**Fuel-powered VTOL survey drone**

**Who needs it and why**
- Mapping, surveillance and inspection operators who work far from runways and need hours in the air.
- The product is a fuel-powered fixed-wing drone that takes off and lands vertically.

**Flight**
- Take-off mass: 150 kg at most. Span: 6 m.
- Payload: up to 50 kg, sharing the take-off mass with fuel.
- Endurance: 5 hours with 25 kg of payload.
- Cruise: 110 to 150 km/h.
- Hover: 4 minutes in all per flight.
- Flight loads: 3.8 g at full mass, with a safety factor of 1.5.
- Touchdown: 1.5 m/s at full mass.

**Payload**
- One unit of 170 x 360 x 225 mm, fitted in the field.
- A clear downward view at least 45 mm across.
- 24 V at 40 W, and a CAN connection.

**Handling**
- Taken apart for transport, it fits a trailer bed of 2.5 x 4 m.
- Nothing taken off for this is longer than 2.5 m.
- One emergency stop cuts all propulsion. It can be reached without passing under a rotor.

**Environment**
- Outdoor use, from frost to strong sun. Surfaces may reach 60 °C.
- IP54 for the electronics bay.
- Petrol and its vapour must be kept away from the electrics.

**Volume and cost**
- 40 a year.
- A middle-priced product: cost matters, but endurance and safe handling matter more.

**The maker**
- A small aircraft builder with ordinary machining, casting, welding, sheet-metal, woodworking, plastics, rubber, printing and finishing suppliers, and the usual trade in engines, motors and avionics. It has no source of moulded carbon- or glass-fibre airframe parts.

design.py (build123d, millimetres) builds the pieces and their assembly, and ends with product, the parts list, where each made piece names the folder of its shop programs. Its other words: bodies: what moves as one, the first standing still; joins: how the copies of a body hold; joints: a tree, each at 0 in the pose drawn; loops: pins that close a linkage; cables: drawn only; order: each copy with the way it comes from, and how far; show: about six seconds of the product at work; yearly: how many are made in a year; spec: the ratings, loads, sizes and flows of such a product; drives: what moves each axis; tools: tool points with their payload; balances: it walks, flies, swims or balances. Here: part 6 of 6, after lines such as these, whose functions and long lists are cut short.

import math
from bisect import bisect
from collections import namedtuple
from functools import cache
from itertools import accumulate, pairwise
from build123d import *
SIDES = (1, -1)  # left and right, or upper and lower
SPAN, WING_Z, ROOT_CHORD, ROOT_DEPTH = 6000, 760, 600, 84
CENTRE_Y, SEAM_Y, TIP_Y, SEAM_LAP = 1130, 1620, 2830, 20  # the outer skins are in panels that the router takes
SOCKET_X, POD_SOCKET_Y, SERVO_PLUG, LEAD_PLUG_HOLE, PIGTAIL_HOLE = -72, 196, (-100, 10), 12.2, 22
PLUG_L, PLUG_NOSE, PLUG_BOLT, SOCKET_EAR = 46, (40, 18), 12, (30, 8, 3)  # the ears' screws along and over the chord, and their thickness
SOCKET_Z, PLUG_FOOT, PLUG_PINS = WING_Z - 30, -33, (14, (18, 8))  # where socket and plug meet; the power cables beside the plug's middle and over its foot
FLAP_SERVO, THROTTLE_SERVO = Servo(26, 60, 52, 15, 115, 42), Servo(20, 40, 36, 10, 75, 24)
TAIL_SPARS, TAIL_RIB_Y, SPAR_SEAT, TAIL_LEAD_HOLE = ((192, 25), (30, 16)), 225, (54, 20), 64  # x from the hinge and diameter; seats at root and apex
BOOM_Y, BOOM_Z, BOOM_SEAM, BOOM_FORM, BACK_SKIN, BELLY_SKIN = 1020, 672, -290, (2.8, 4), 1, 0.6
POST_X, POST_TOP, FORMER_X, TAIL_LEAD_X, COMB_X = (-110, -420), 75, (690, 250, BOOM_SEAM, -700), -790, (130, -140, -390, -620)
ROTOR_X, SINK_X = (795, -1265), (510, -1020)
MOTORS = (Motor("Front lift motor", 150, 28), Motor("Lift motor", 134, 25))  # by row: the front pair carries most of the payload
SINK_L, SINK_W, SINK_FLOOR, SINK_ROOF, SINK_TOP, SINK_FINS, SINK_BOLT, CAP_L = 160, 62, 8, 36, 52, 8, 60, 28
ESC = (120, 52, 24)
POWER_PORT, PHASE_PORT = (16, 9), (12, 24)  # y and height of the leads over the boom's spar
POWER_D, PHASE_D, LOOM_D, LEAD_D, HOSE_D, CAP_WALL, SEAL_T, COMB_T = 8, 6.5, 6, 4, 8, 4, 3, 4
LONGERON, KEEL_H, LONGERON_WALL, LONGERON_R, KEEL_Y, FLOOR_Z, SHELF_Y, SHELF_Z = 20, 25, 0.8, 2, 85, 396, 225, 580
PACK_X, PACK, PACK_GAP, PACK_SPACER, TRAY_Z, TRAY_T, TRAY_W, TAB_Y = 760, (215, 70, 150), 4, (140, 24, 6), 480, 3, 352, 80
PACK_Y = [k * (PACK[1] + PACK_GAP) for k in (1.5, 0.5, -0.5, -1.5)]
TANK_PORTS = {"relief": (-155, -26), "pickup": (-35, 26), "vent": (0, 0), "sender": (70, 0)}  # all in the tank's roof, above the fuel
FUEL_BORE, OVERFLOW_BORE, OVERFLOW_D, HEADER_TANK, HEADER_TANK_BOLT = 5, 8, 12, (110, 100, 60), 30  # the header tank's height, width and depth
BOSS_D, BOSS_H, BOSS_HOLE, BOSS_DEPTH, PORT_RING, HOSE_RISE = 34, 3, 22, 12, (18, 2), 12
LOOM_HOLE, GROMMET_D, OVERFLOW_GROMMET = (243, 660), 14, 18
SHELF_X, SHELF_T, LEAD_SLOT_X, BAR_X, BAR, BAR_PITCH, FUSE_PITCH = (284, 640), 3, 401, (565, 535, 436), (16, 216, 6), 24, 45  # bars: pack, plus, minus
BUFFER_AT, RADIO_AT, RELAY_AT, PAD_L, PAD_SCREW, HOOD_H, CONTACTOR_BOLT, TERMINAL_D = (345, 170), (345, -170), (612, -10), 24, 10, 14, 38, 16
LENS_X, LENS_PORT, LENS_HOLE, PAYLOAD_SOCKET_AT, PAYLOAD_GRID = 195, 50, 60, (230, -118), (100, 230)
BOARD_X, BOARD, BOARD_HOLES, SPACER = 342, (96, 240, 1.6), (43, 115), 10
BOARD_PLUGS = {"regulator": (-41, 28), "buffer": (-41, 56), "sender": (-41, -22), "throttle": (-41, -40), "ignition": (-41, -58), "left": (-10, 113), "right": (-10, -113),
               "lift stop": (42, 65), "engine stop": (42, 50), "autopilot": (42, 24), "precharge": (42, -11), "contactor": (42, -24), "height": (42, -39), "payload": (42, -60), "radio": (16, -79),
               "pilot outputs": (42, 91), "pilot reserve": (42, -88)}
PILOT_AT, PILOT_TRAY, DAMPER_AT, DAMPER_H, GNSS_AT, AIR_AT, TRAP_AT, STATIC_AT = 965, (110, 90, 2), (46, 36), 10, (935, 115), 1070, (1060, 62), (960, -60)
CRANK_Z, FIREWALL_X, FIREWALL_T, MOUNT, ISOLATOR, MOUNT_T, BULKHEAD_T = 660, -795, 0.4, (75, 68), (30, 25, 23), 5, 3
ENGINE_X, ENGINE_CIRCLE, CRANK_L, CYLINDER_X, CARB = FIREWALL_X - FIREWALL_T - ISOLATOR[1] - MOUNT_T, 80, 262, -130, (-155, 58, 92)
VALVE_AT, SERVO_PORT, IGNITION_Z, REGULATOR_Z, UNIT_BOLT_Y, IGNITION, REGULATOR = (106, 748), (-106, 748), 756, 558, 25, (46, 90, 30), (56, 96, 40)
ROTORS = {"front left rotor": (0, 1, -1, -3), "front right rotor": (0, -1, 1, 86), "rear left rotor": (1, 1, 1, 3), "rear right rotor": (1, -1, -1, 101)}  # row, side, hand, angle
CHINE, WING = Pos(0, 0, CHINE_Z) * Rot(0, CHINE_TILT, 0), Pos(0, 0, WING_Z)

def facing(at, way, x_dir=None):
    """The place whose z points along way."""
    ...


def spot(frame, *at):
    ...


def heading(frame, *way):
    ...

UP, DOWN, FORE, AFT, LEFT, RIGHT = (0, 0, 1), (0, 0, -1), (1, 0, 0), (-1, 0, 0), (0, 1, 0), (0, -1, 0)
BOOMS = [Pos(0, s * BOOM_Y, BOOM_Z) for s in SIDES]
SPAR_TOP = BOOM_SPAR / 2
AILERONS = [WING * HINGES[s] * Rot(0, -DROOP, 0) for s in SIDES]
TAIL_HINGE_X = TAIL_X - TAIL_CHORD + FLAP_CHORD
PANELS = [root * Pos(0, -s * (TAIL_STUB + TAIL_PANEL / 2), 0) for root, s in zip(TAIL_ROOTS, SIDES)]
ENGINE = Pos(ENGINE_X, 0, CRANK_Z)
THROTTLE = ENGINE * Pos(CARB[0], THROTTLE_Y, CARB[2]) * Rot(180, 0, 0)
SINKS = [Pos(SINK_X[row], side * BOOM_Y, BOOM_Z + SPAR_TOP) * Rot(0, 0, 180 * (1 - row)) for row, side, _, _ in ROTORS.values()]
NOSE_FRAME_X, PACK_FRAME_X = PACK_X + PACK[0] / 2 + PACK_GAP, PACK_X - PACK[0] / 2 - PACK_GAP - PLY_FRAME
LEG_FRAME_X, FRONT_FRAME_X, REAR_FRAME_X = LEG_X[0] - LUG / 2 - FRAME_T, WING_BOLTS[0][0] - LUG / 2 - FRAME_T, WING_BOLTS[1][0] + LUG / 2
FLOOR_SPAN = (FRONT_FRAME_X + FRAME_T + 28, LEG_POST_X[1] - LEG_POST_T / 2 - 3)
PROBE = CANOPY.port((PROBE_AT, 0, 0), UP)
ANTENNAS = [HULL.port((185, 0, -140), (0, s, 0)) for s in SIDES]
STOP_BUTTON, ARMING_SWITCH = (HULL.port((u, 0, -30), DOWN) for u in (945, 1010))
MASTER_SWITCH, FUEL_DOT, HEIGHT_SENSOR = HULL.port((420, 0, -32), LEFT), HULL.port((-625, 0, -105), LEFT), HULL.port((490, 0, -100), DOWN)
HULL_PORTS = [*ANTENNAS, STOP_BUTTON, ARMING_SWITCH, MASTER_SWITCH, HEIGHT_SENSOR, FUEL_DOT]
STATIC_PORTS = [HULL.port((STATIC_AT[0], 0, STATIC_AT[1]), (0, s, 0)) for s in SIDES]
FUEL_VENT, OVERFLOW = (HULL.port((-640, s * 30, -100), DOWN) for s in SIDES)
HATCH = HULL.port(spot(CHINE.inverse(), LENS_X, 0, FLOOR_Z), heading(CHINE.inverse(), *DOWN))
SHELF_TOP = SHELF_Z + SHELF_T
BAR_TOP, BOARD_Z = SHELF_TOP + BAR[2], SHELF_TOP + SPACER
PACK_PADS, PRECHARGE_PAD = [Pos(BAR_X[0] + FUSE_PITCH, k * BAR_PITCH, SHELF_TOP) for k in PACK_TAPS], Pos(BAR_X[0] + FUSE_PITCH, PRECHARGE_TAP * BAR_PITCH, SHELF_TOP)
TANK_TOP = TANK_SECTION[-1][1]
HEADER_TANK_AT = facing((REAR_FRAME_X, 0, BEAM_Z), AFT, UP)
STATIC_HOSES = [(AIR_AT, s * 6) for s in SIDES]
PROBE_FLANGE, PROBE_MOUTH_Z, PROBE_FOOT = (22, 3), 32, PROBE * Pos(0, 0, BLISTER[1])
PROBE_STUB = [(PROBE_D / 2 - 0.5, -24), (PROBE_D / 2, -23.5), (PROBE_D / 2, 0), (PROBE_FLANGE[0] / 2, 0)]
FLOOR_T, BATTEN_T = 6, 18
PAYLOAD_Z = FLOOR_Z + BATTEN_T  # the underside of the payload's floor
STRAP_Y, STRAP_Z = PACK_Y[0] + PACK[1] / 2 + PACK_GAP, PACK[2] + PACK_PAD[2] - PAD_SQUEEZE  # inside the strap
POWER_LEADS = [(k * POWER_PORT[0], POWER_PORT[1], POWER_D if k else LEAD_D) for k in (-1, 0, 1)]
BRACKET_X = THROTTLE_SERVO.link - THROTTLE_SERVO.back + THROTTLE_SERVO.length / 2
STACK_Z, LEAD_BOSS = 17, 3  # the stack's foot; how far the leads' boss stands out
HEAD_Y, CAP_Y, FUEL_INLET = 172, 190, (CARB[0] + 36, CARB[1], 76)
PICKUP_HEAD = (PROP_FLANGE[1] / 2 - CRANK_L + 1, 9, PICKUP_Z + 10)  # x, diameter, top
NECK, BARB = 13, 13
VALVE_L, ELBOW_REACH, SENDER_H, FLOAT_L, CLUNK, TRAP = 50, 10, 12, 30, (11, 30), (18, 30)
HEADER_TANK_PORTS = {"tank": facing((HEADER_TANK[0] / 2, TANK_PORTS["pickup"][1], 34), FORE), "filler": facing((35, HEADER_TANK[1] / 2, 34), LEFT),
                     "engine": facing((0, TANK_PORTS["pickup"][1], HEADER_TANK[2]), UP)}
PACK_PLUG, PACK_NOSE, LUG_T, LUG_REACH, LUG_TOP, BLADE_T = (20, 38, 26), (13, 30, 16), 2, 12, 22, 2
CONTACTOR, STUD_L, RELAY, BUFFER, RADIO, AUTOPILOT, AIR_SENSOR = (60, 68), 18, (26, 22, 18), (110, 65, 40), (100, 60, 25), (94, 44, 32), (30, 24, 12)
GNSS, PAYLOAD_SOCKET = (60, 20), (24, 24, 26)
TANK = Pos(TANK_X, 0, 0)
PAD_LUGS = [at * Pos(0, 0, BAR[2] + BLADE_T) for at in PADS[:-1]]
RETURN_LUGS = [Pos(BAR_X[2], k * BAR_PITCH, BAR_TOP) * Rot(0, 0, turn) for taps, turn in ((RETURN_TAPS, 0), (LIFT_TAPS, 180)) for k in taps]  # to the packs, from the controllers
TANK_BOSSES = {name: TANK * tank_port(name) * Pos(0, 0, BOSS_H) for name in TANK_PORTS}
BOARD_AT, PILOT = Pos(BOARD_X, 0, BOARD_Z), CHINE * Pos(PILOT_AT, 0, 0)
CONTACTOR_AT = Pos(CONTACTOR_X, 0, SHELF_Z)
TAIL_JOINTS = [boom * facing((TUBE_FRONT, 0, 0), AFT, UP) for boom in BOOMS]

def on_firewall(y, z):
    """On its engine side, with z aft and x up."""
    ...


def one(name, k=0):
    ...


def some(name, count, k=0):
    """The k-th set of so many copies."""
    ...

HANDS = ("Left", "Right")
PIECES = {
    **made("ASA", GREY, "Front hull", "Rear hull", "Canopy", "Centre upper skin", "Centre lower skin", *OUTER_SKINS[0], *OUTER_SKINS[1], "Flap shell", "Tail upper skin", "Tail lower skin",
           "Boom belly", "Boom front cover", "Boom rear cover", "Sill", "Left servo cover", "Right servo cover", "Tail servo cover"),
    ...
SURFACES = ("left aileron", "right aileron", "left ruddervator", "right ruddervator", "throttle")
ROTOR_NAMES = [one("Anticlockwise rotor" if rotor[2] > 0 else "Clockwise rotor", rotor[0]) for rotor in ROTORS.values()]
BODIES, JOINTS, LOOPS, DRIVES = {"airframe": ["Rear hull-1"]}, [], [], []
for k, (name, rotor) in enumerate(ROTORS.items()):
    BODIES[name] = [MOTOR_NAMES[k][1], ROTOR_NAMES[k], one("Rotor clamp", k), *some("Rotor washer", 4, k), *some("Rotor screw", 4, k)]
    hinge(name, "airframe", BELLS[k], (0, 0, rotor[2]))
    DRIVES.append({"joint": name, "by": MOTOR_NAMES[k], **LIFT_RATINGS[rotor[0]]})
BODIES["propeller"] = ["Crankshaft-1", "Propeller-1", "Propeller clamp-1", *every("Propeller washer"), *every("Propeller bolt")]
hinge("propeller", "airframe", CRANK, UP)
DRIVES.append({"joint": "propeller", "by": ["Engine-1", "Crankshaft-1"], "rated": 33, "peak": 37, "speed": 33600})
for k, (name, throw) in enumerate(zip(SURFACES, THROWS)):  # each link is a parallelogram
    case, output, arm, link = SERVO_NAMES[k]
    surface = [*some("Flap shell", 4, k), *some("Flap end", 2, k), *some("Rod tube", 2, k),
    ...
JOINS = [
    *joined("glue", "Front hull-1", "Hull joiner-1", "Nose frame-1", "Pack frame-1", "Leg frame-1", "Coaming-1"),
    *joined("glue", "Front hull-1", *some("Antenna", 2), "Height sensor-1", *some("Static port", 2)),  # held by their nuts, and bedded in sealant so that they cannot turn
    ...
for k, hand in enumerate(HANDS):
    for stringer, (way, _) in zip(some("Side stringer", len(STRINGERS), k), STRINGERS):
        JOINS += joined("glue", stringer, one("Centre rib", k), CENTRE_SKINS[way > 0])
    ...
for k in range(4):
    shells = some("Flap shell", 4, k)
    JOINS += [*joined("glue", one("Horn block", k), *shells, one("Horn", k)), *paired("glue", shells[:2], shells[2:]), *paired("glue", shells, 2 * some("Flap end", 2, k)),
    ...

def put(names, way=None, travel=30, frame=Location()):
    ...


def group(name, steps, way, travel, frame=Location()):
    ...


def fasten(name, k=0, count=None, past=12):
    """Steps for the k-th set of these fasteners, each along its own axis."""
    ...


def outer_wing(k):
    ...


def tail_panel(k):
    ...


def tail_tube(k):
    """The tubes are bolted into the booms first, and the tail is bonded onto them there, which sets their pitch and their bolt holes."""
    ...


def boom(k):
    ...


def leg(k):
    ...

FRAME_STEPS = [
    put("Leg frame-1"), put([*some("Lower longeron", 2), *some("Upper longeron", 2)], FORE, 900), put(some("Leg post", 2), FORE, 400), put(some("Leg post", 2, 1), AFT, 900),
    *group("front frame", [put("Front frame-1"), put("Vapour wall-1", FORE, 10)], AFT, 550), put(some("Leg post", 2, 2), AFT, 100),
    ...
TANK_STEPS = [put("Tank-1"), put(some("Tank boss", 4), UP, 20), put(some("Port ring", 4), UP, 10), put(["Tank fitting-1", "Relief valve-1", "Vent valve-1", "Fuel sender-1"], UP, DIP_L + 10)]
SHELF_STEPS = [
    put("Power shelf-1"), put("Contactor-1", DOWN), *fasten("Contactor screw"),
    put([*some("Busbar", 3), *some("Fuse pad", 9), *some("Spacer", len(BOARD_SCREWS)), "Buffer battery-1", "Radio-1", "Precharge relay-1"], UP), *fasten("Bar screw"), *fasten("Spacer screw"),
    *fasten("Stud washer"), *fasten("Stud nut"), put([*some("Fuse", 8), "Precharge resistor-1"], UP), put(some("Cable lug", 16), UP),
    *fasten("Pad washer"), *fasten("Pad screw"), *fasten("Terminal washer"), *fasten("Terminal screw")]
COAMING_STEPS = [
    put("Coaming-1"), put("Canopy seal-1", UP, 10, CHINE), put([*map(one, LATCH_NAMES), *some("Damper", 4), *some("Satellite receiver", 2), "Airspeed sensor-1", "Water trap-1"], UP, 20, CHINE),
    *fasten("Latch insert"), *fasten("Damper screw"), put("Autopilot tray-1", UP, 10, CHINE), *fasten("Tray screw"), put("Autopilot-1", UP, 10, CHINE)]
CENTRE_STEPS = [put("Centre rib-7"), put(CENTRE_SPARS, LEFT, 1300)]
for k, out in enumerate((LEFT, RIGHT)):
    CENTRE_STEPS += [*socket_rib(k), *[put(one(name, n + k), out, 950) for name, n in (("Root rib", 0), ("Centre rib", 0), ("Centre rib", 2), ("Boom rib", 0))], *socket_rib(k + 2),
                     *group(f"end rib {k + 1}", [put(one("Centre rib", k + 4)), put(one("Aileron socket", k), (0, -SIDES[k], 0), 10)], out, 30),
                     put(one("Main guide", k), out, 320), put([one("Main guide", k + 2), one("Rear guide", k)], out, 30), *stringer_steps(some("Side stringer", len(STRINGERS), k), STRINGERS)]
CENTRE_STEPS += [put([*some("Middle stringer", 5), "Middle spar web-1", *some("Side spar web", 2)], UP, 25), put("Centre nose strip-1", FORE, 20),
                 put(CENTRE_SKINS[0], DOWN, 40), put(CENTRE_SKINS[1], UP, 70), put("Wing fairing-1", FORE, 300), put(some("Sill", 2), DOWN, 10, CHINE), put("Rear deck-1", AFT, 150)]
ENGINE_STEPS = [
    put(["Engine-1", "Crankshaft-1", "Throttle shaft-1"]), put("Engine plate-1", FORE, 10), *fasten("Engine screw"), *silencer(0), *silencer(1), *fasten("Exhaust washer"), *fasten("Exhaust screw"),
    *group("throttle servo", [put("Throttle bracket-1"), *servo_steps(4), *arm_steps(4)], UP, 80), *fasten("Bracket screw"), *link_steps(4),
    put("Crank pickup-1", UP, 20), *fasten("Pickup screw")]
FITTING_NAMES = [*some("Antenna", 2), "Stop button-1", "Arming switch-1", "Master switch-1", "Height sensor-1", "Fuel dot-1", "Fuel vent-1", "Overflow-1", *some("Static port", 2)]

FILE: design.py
ORDER = [
    put("Rear hull-1"), put("Hull joiner-1", UP, 40, CHINE), put("Front hull-1", DOWN, 40, CHINE),
    put("Tank cradle-1", UP, 450), *group("frame", FRAME_STEPS, UP, 450),
    *[put(name, UP, 30, CHINE * port) for name, port in zip(FITTING_NAMES, [*HULL_PORTS, FUEL_VENT, OVERFLOW, *STATIC_PORTS])], *fasten("Neck nut", 0, len(HULL_PORTS) - 1, NECK + BARB),
    {"put": [one("Neck nut", HULL_PORTS.index(FUEL_DOT))], "path": [list(heading(CHINE * FUEL_DOT, *DOWN) * 2 * (NECK + BARB)), [0, 0, 400]]},
    *leg(0), *leg(1), put(some("Tank pad", 2), UP, 400), *group("tank", TANK_STEPS, UP, 400),
    *[step for k in range(2) for step in group(f"tank strap {k + 1}", [put(one("Tank strap", k)), *fasten("Clinch nut", k, 2)], UP, 80)], *fasten("Tank strap screw"),
    *group("payload floor", [put("Payload floor-1"), put(some("Floor batten", 2), DOWN, 10), *fasten("Payload nut")], UP, 350), *fasten("Floor screw"), put("Payload socket-1", UP),
    *group("power shelf", SHELF_STEPS, UP, 120), *fasten("Shelf screw"),
    *group("coaming", COAMING_STEPS, UP, 80, CHINE), put("Frame seal-1", UP, 20),
    put("Distribution board-1", UP, 150), *fasten("Board screw"), put(["Busbar hood-1", "Minus hood-1"], UP, 150), *fasten("Hood screw"),
    *group("centre wing", CENTRE_STEPS, UP, 80), *fasten("Front wing washer"), *fasten("Front wing bolt"), *fasten("Rear wing washer"), *fasten("Rear wing bolt"),
    *group("engine", ENGINE_STEPS, AFT, 40), *fasten("Engine nut"),
    *boom(0), *boom(1),
    *tail_tube(0), *tail_tube(1), *fasten("Tail washer"), *fasten("Tail bolt"), *group("tail", [put("Tail apex-1"), *tail_panel(0), *tail_panel(1)], AFT, 200),
    *outer_wing(0), *outer_wing(1), *fasten("Wing lock washer"), *fasten("Wing lock"),
    put(ROTOR_NAMES, UP, 30), put(some("Rotor clamp", 4), UP, 10), *fasten("Rotor washer"), *fasten("Rotor screw"),
    put("Propeller-1", AFT, 40), put("Propeller clamp-1", AFT, 10), *fasten("Propeller washer"), *fasten("Propeller bolt"),
    put("Payload hatch-1", UP, 10, CHINE * HATCH),
    *[step for k in range(4) for step in group(f"pack {k + 1}", [put(one("Lift pack", k)), put(one("Pack spacer", k), RIGHT), *([] if k else [put("Pack spacer-5", LEFT)])], UP, 200)],
    *[step for k in range(2) for step in group(f"pack strap {k + 1}", [put(one("Pack strap", k)), put(one("Pack pad", k), DOWN)], UP, 200)], *fasten("Pack strap screw"),
    put(some("Pack plug", 4), UP, 20), *group("canopy", [put("Canopy-1"), *[put(name, UP, 30, CHINE * PROBE) for name in ("Probe blister-1", "Air probe-1")]], UP, 100, CHINE), *fasten("Canopy screw"),
]


# Cables and hoses
def cable(d, finish, *corners):
    """Runs straight from corner to corner, with bends of a little over three diameters' radius."""
    points = [Vector(p) for p in corners]
    ways = [(b - a).normalized() for a, b in zip(points, points[1:])]
    through = [(points[0], ways[0])]
    for corner, before, after in zip(points[1:], ways, ways[1:]):
        reach = max(3.3 * d * math.tan(math.radians(before.get_angle(after)) / 2), d)
        through += [(corner - before * reach, before), (corner + after * reach, after)]
    through.append((points[-1], ways[-1]))
    return {"d": d, "finish": finish, "through": [["airframe", [round(v, 2) for v in p], [round(v, 4) for v in way]] for p, way in through]}


def line(frame, *points):
    return [spot(frame, *p) for p in points]


def from_board(plug, height):
    x, y = BOARD_PLUGS[plug]
    return line(BOARD_AT, (x, y, BOARD[2]), (x, y, height - BOARD_Z))


def from_lug(lug, height):
    return line(lug, (LUG_REACH, 0, LUG_TOP), (LUG_REACH, 0, height - lug.position.Z))


def into(frame, z, run):
    """The last straight of a lead that ends on the axis of a fitting."""
    return line(frame, (0, 0, z + math.copysign(run, z)), (0, 0, z))


def loom(plug, level, side, dy=0, dz=0):
    """From the board, round the payload's shaft, and through the grommets of the main frames."""
    y, z, start = side * (LOOM_HOLE[0] + dy), LOOM_HOLE[1] + dz, from_board(plug, level)
    return [*start, (start[0].X, y, level), (150, y, level), (-40, y, z), (REAR_FRAME_X - 22, y, z)]


def under_shelf(plug, y, z):
    """From the board, down through the shelf's slot."""
    return [*from_board(plug, SHELF_TOP + 34), (LEAD_SLOT_X, y, SHELF_TOP + 34), (LEAD_SLOT_X, y, z)]


def to_nose(plug, y, z):
    """Forward beside the packs."""
    return [*under_shelf(plug, y, z - 20), (520, STRAP_Y + 8, z), (NOSE_FRAME_X + 25, STRAP_Y + 8, z)]


RED, SHEATH, HOSE = "#a3201a plastic", "black rubber", "#d9b310 plastic"
PLUG_LEVEL, BUNDLE_Y, BUNDLE_Z, BUNDLE_PITCH, CABLES = TRAY_Z + PACK[2] + 14, 222, 668, POWER_D + 1, []
for pack, pad_lug, return_lug in zip(PACK_Y, PAD_LUGS, RETURN_LUGS):
    outward, start = math.copysign(9, pack), PACK_X - PACK_PLUG[0] / 2
    CABLES += [cable(POWER_D, RED, *from_lug(pad_lug, PLUG_LEVEL), (start - 30, pack + outward, PLUG_LEVEL), (start, pack + outward, PLUG_LEVEL)),
               cable(POWER_D, SHEATH, *from_lug(return_lug, PLUG_LEVEL), (BAR_X[0], return_lug.position.Y, PLUG_LEVEL), (start - 30, pack - outward, PLUG_LEVEL), (start, pack - outward, PLUG_LEVEL))]
for k, s in enumerate(SIDES):
    boom_frame, hinge_frame, panel, plug_front, plug_back = BOOMS[k], AILERONS[k], PANELS[k], SOCKET_X + PLUG_L / 2, SOCKET_X - PLUG_L / 2
    for n, (finish, lugs) in enumerate(((SHEATH, RETURN_LUGS), (RED, PAD_LUGS))):
        for j, lug in enumerate(lugs[4 + 2 * k:6 + 2 * k]):
            y, z, pin = s * (BUNDLE_Y + n * BUNDLE_PITCH), BUNDLE_Z + (1 - j) * BUNDLE_PITCH, (s * (POD_SOCKET_Y - PLUG_PINS[0] * SIDES[n]), SOCKET_Z + PLUG_FOOT + PLUG_PINS[1][j])
            rise = from_lug(lug, z)
            CABLES += [cable(POWER_D, finish, *rise, (rise[0].X, y, z), (110, y, z), (plug_front + 60, *pin), (plug_front, *pin)),
                       cable(POWER_D, finish, *[(SOCKET_X + (2, 13)[j], s * y, WING_Z + (-2, 8)[n]) for y in (POD_SOCKET_Y + PLUG_L / 2, BOOM_Y - PLUG_L / 2)])]
    y, z, pin = s * (BUNDLE_Y + BUNDLE_PITCH / 2), BUNDLE_Z + 2 * BUNDLE_PITCH, (s * POD_SOCKET_Y, SOCKET_Z + PLUG_FOOT + sum(PLUG_PINS[1]) / 2)
    rise = from_board(HANDS[k].lower(), z)
    CABLES += [cable(LOOM_D, SHEATH, *rise, (rise[0].X, y, z), (110, y, z), (plug_front + 60, *pin), (plug_front, *pin)),
               cable(LOOM_D, SHEATH, *[(SOCKET_X + 8, s * y, WING_Z + 17) for y in (POD_SOCKET_Y + PLUG_L / 2, BOOM_Y - PLUG_L / 2)]),
               cable(LEAD_D, SHEATH, *line(WING, *[(x, s * y, SERVO_PLUG[1]) for x, y in ((SOCKET_X, BOOM_Y + PLUG_L / 2), (SOCKET_X, BOOM_Y + 40), (SERVO_PLUG[0], CENTRE_Y - 45), (SERVO_PLUG[0], CENTRE_Y - 22))])),
               cable(LEAD_D, SHEATH, *line(WING, *[(x, s * y, SERVO_PLUG[1]) for x, y in ((SERVO_PLUG[0], CENTRE_Y + 22), (SERVO_PLUG[0], 1170), (-35, 1200), (-35, 1290), (SERVO_PLUG[0], 1330), (SERVO_PLUG[0], 2130))],
                                           *[(x, s * y, z) for x, y, z in ((-136, 2180, 12), (-143, 2205, 38.5), (-190, 2245, 38.5), (-215, 2270, 8))]),
                     *(line(hinge_frame, (195, -30, 0), (160, -30, 0)) if s > 0 else line(hinge_frame, (195, 30, 0), (195, -30, 0), (160, -30, 0))))]
    low, high = SPAR_TOP + POWER_PORT[1], SPAR_TOP + 2 * POWER_PORT[1] + 0.5  # through the combs, and over them
    for row, sink in enumerate(SINKS[k::2]):
        end = ESC[0] / 2
        for (y, z, d), finish in zip(POWER_LEADS, (SHEATH, SHEATH, RED)):
            last = line(sink, (SINK_L / 2 + 12, y, z), (end + 12, y, 17), (end, y, 17))
            first = (line(boom_frame, (plug_back, 14, high), (-650, 14, high), (-720, 9.5, low + 4), (-830, 9.5, low + 4), (-880, 0, low)) if row and not y else
                     [((plug_front, plug_back)[row], last[0].Y, BOOM_Z + low)])
            CABLES.append(cable(d, finish, *first, *last))
        motor = -abs(ROTOR_X[row] - SINK_X[row]) + MOTORS[row].d / 2 + LEAD_BOSS
        CABLES += [cable(PHASE_D, SHEATH, *line(sink, (-end, n * PHASE_PORT[0], PHASE_PORT[1]), (motor, n * PHASE_PORT[0], PHASE_PORT[1]))) for n in (-1, 0, 1)]
        CABLES.append(cable(3, SHEATH, *line(sink, (-end, 0, PHASE_PORT[1] - 8), (-SINK_L / 2 - CAP_L - 4, 0, PHASE_PORT[1] - 8), (motor + 25, 6, PHASE_PORT[1] - 4.5), (motor, 6, PHASE_PORT[1] - 4.5))))
    CABLES.append(cable(LEAD_D, SHEATH, *line(boom_frame, (plug_back, -14, high), (-650, -14, high), (-730, 0, high - 1.5), (TAIL_LEAD_X, 0, high - 1.5), (TAIL_LEAD_X, 0, 8),
                                              (-850, 11, 8), (-1150, 11, 8)), *into(TAIL_JOINTS[k], -22, 50)))
    CABLES.append(cable(LEAD_D, SHEATH, spot(TAIL_JOINTS[k], 0, 0, 22), spot(boom_frame, TAIL_HINGE_X + TAIL_LEAD_HOLE, 0, 0),
                        *line(panel, (TAIL_LEAD_HOLE, -30, 0), (100, -30, 0))))
    radio = line(Pos(*RADIO_AT, SHELF_TOP), (-35, s * 15, RADIO[2]), (-35, s * 15, 49), *([(-58, 50, 49), (-58, 385, 49)] if s > 0 else [(-50, -55, 49)]))
    CABLES += [cable(5, SHEATH, *line(on_firewall(s * 36, IGNITION_Z - 14), (0, 0, IGNITION[2]), (0, 0, IGNITION[2] + 20)), *line(ENGINE, (-50, s * CAP_Y, 0), (CYLINDER_X + 30, s * CAP_Y, 0))),
               cable(3, SHEATH, *radio, (230, s * 248, SHELF_TOP + 40), *into(CHINE * ANTENNAS[k], -NECK, 16)),
               cable(3, SHEATH, *line(PILOT, (-20, s * AUTOPILOT[1] / 2, 26), (-20, s * 50, 26), (GNSS_AT[0] - PILOT_AT, s * 70, 6), (GNSS_AT[0] - PILOT_AT, s * (GNSS_AT[1] - GNSS[0] / 2), 6))),
               cable(4, "clear", *into(CHINE * STATIC_PORTS[k], -12, 25)[::-1], *into(CHINE * facing((*STATIC_HOSES[k], 0), DOWN), 0.01, 35))]
ON_IGNITION, ON_REGULATOR, ON_VALVE, RELAY_TOP = on_firewall(0, IGNITION_Z), on_firewall(0, REGULATOR_Z), on_firewall(*VALVE_AT), SHELF_TOP + RELAY[2]
BARBS = {name: facing(spot(TANK_BOSSES[name], ELBOW_REACH, 0, HOSE_RISE - BOSS_H), AFT) for name in ("relief", "pickup", "vent")}
BARBS.update({f"header to {name}": HEADER_TANK_AT * port for name, port in HEADER_TANK_PORTS.items()})
CABLES += [
    cable(7, SHEATH, *loom("regulator", 650, 1), (-590, 150, 610), *into(ON_REGULATOR, -0.01, 70)),
    cable(LEAD_D, SHEATH, *loom("throttle", 649, -1, 2.2, 1.3), (-600, -150, 660), (-680, -100, 700), (-715, SERVO_PORT[0] - 20, SERVO_PORT[1]), (-760, *SERVO_PORT), (FIREWALL_X - 35, *SERVO_PORT),
          *line(THROTTLE, *[(BRACKET_X + THROTTLE_SERVO.length / 2 + x, -18, 0) for x in (18, 0)])),
    cable(LEAD_D, SHEATH, *loom("ignition", 643, -1, -2.2, 1.3), (-600, -140, 660), (-700, -50, 700), *into(ON_IGNITION * Pos(-8, 0, 0), -0.01, 45)),
    cable(3, SHEATH, *loom("sender", 655, -1, 0, -2.6)[:-1], (FRONT_FRAME_X - 25, -LOOM_HOLE[0], LOOM_HOLE[1] - 2.6), (-200, -LOOM_HOLE[0], TANK_TOP + 10),
          *line(TANK * Pos(*TANK_PORTS["sender"], TANK_TOP + 10), (0, -200, 0), (0, -8, 0))),
    cable(3, SHEATH, *line(ENGINE, (PICKUP_HEAD[0], 0, PICKUP_HEAD[2]), (PICKUP_HEAD[0], 0, 82)), spot(ON_IGNITION, CRANK_Z + 82 - IGNITION_Z, 0, IGNITION[2])),
    cable(3, SHEATH, *[(FIREWALL_X - 15, y, VALVE_AT[1] + 3) for y in (IGNITION[1] / 2, VALVE_AT[0] - 14.7)]),
    cable(6, SHEATH, *line(ENGINE, (-34, 0, -60), (-57, 0, -60), (-57, 0, REGULATOR_Z - CRANK_Z)), spot(ON_REGULATOR, 0, 0, REGULATOR[2])),
    cable(LEAD_D, SHEATH, *from_board("buffer", 636), (BOARD_X - 41, 115, 636), (390, 215, 636), *into(CHINE * MASTER_SWITCH * Pos(2.2, 0, 0), -NECK, 30)),
    cable(LEAD_D, SHEATH, *line(Pos(*BUFFER_AT, SHELF_TOP + 25), (40, BUFFER[1] / 2, 0), (40, 52, 0)), *into(CHINE * MASTER_SWITCH * Pos(-2.2, 0, 0), -NECK, 30)),
    cable(LEAD_D, SHEATH, *under_shelf("payload", PAYLOAD_SOCKET_AT[1], PAYLOAD_Z + 22), (PAYLOAD_SOCKET_AT[0] + PAYLOAD_SOCKET[0] / 2, PAYLOAD_SOCKET_AT[1], PAYLOAD_Z + 22)),
    cable(3, SHEATH, *to_nose("lift stop", 84, 572), (970, 110, 550), *into(CHINE * ARMING_SWITCH * Pos(2, 0, 0), -NECK, 40)),
    cable(3, SHEATH, *into(CHINE * ARMING_SWITCH * Pos(-2, 0, 0), -NECK, 22)[::-1], *into(CHINE * STOP_BUTTON * Pos(2, 0, 0), -NECK, 36)),
    cable(3, SHEATH, *to_nose("engine stop", 69, 566), (930, 100, 545), *into(CHINE * STOP_BUTTON * Pos(-2, 0, 0), -NECK, 60)),
    *[cable(d, SHEATH, *from_board(plug, 690), (860, y, 665), *line(PILOT, (-75, y, 28), (-AUTOPILOT[0] / 2, y, 28)))
      for plug, d, y in (("autopilot", 6, 0), ("pilot outputs", 5, 14), ("pilot reserve", LEAD_D, -14))],
    cable(3, SHEATH, *under_shelf("height", -58, 480), *into(CHINE * HEIGHT_SENSOR, -NECK, 50)),
    cable(3, SHEATH, *under_shelf("contactor", -40, SHELF_Z - 35), *line(CONTACTOR_AT, (-70, 0, -35), (-CONTACTOR[0] / 2, 0, -35))),
    cable(3, SHEATH, *from_board("precharge", RELAY_TOP + 22), (*RELAY_AT, RELAY_TOP + 22), (*RELAY_AT, RELAY_TOP)),
    cable(2, RED, (PRECHARGE_PAD.position.X, RELAY_AT[1] + RELAY[1] / 2, BAR_TOP - 2), spot(PRECHARGE_PAD, 0, -BAR[0] / 2, BAR[2] - 2)),
    cable(2, RED, (RELAY_AT[0] - RELAY[0] / 2, -14, BAR_TOP + 7), (BAR_X[1], -14, BAR_TOP + 7), (BAR_X[1], -14, BAR_TOP)),
    cable(LEAD_D, SHEATH, *from_board("radio", 640), (RADIO_AT[0] + 20, RADIO_AT[1], 640), (RADIO_AT[0] + 20, RADIO_AT[1], SHELF_TOP + RADIO[2])),
    cable(3, SHEATH, *line(CHINE, (PILOT_AT + AUTOPILOT[0] / 2, 0, 24), (PILOT_AT + 62, 0, 24), (AIR_AT - 28, 0, 7), (AIR_AT - AIR_SENSOR[0] / 2, 0, 7))),
    cable(6, "clear", *into(CHINE * PROBE_FOOT, PROBE_STUB[0][1], 25)[::-1], *line(CHINE, (900, -30, 85), (880, 50, 85), (*TRAP_AT, TRAP[1] + 30), (*TRAP_AT, TRAP[1]))),
    cable(6, "clear", *line(CHINE, (TRAP_AT[0], TRAP_AT[1] - TRAP[0] / 2, 7), (TRAP_AT[0], AIR_SENSOR[1] / 2, 7))),

    # the fuel hoses are held on their barbs by ear clamps, which are left out
    cable(HOSE_D, HOSE, *into(BARBS["header to filler"], BARB, 40)[::-1], *into(CHINE * FUEL_DOT, -NECK - BARB, 40)),
    cable(HOSE_D, HOSE, *into(BARBS["vent"], BARB, 260)[::-1], (-650, 0, TANK_TOP + 54), (-715, 15, TANK_TOP + 46), *into(CHINE * FUEL_VENT, -5 - BARB, 60)),
    cable(OVERFLOW_D, HOSE, *into(BARBS["relief"], BARB, 140)[::-1], *into(CHINE * OVERFLOW, -5 - BARB, 60)),
    cable(HOSE_D, HOSE, spot(BARBS["pickup"], 0, 0, BARB), *into(BARBS["header to tank"], BARB, TANK_TOP + HOSE_RISE - BARBS["header to tank"].position.Z - BARB)),
    cable(HOSE_D, HOSE, *into(BARBS["header to engine"], BARB, 35)[::-1], *into(ON_VALVE, -NECK - BARB, 70)),
    cable(HOSE_D, HOSE, *into(ON_VALVE, VALVE_L + BARB, 18)[::-1], *into(ENGINE * facing(FUEL_INLET, FORE), 0.01, 18)),
]

product = {
    "name": "Fuel-powered VTOL fixed-wing drone",
    "yearly": 40,
    "pieces": PIECES,
    "bodies": BODIES,
    "joins": JOINS,
    "joints": JOINTS,
    "loops": LOOPS,
    "drives": DRIVES,
    "tools": [{"on": "Payload floor-1", "at": [sum(FLOOR_SPAN) / 2, 0, PAYLOAD_Z + FLOOR_T], "payload_kg": 50}],
    "balances": True,
    "order": ORDER,
    # 88.8 V, 325 A in hover at 150 kg, 700 A for seconds: four packs, each through its 200 A fuse, to the pack bar; the contactor to the plus bar; from there a 200 A fuse and a pair of
    #   16 mm2 silicone cables through wing socket and boom plug to each 200 A controller, and back to the minus bar; three phase leads and an angle sensor's lead on to each lift motor.
    #   A resistor charges the controllers through the precharge relay before the contactor closes. With both open, all that lies beyond the pack bar is dead.
    # 24 V, 20 A: generator and regulator, backed by the buffer battery through the master switch and a 20 A fuse, to the distribution board. Its plugs "left" and "right"
    #   feed the aileron and the ruddervator servo of that side, each by its own 5 A fuse; "throttle" (2 A) the throttle servo, "payload" (2 A) the socket on the
    #   payload's floor, "radio" (1 A) the radio. The controllers feed themselves from the lift supply.
    # 12 V, 2 A, from the board: ignition unit with its two plug leads, the crank's Hall pickup and the fuel cock, switched by a transistor.
    # 5 V, 2 A, twice, each with its own fuse, converter and lead: "autopilot" from the 24 V rail, and "pilot reserve" from the buffer battery's side of its fuse. Either
    #   alone runs the board's latches and the autopilot, which feeds both satellite receivers and the air data sensor through its current-limited ports.
    # 5 V, 0.5 A, from a third converter: height sensor and fuel sender, each behind a resettable fuse.
    # Signals: each of the five servos and four controllers has its own PWM line from "pilot outputs". The flight CAN bus, 500 kbit/s, joins only autopilot and controllers:
    #   one line from rear controller to rear controller, terminated in both, with stubs under 0.8 m; if it fails they follow their PWM. The payload has the second CAN port to itself.
    # The stop button has two poles, each with its own fuse, lead and latching plug. One, in series with the arming switch, feeds the coils of contactor and precharge relay;
    #   the other feeds the ignition. Pressed, it cuts the four lift motors and the engine, and no one contact cuts both. The autopilot switches each of the two as well,
    #   through latches on the board, which stay as they are while it restarts.
    # Leads are drawn without their service loops and ring terminals, and without the small plugs at controllers, motors and servos
    "cables": CABLES,
    "show": [
        {"move": {**{name: 1080 for name in ROTORS}}, "seconds": 1.5, "steady": True},
        {"move": {**{name: 2160 for name in ROTORS}, "propeller": 1080, "throttle": 35}, "seconds": 1.5, "steady": True},
        {"move": {"propeller": 2160, "left aileron": 20, "right aileron": -20, "left ruddervator": 25, "right ruddervator": 25}, "seconds": 1},
        {"move": {"propeller": 3600, "left aileron": -20, "right aileron": 20, "left ruddervator": -25, "right ruddervator": -25}, "seconds": 1.3},
        {"move": {"propeller": 4320, **{name: 0 for name in SURFACES}}, "seconds": 0.7},
    ],
    # The length is the airframe's, without the rotors.
    # IP54 is the pod's equipment bay ahead of the vapour wall, with its seams taped and its leads sealed into their grommets, and the sealed units outside it;
    # wing, tail, booms and the tank's bay may get wet, and drain. Tape and sealant are left out
    "spec": {"size": [3405, SPAN, None], "grams": 89500, "volts": 88.8, "ip": 54,
             "flows": [{"of": "petrol", "bar": 0, "bore": 4, **{end: list(spot(BARBS[name], 0, 0, BARB - 3)) for end, name in zip(("in", "out"), ends)}}
                       for ends in (("pickup", "relief"), ("header to tank", "header to engine"))]},
}
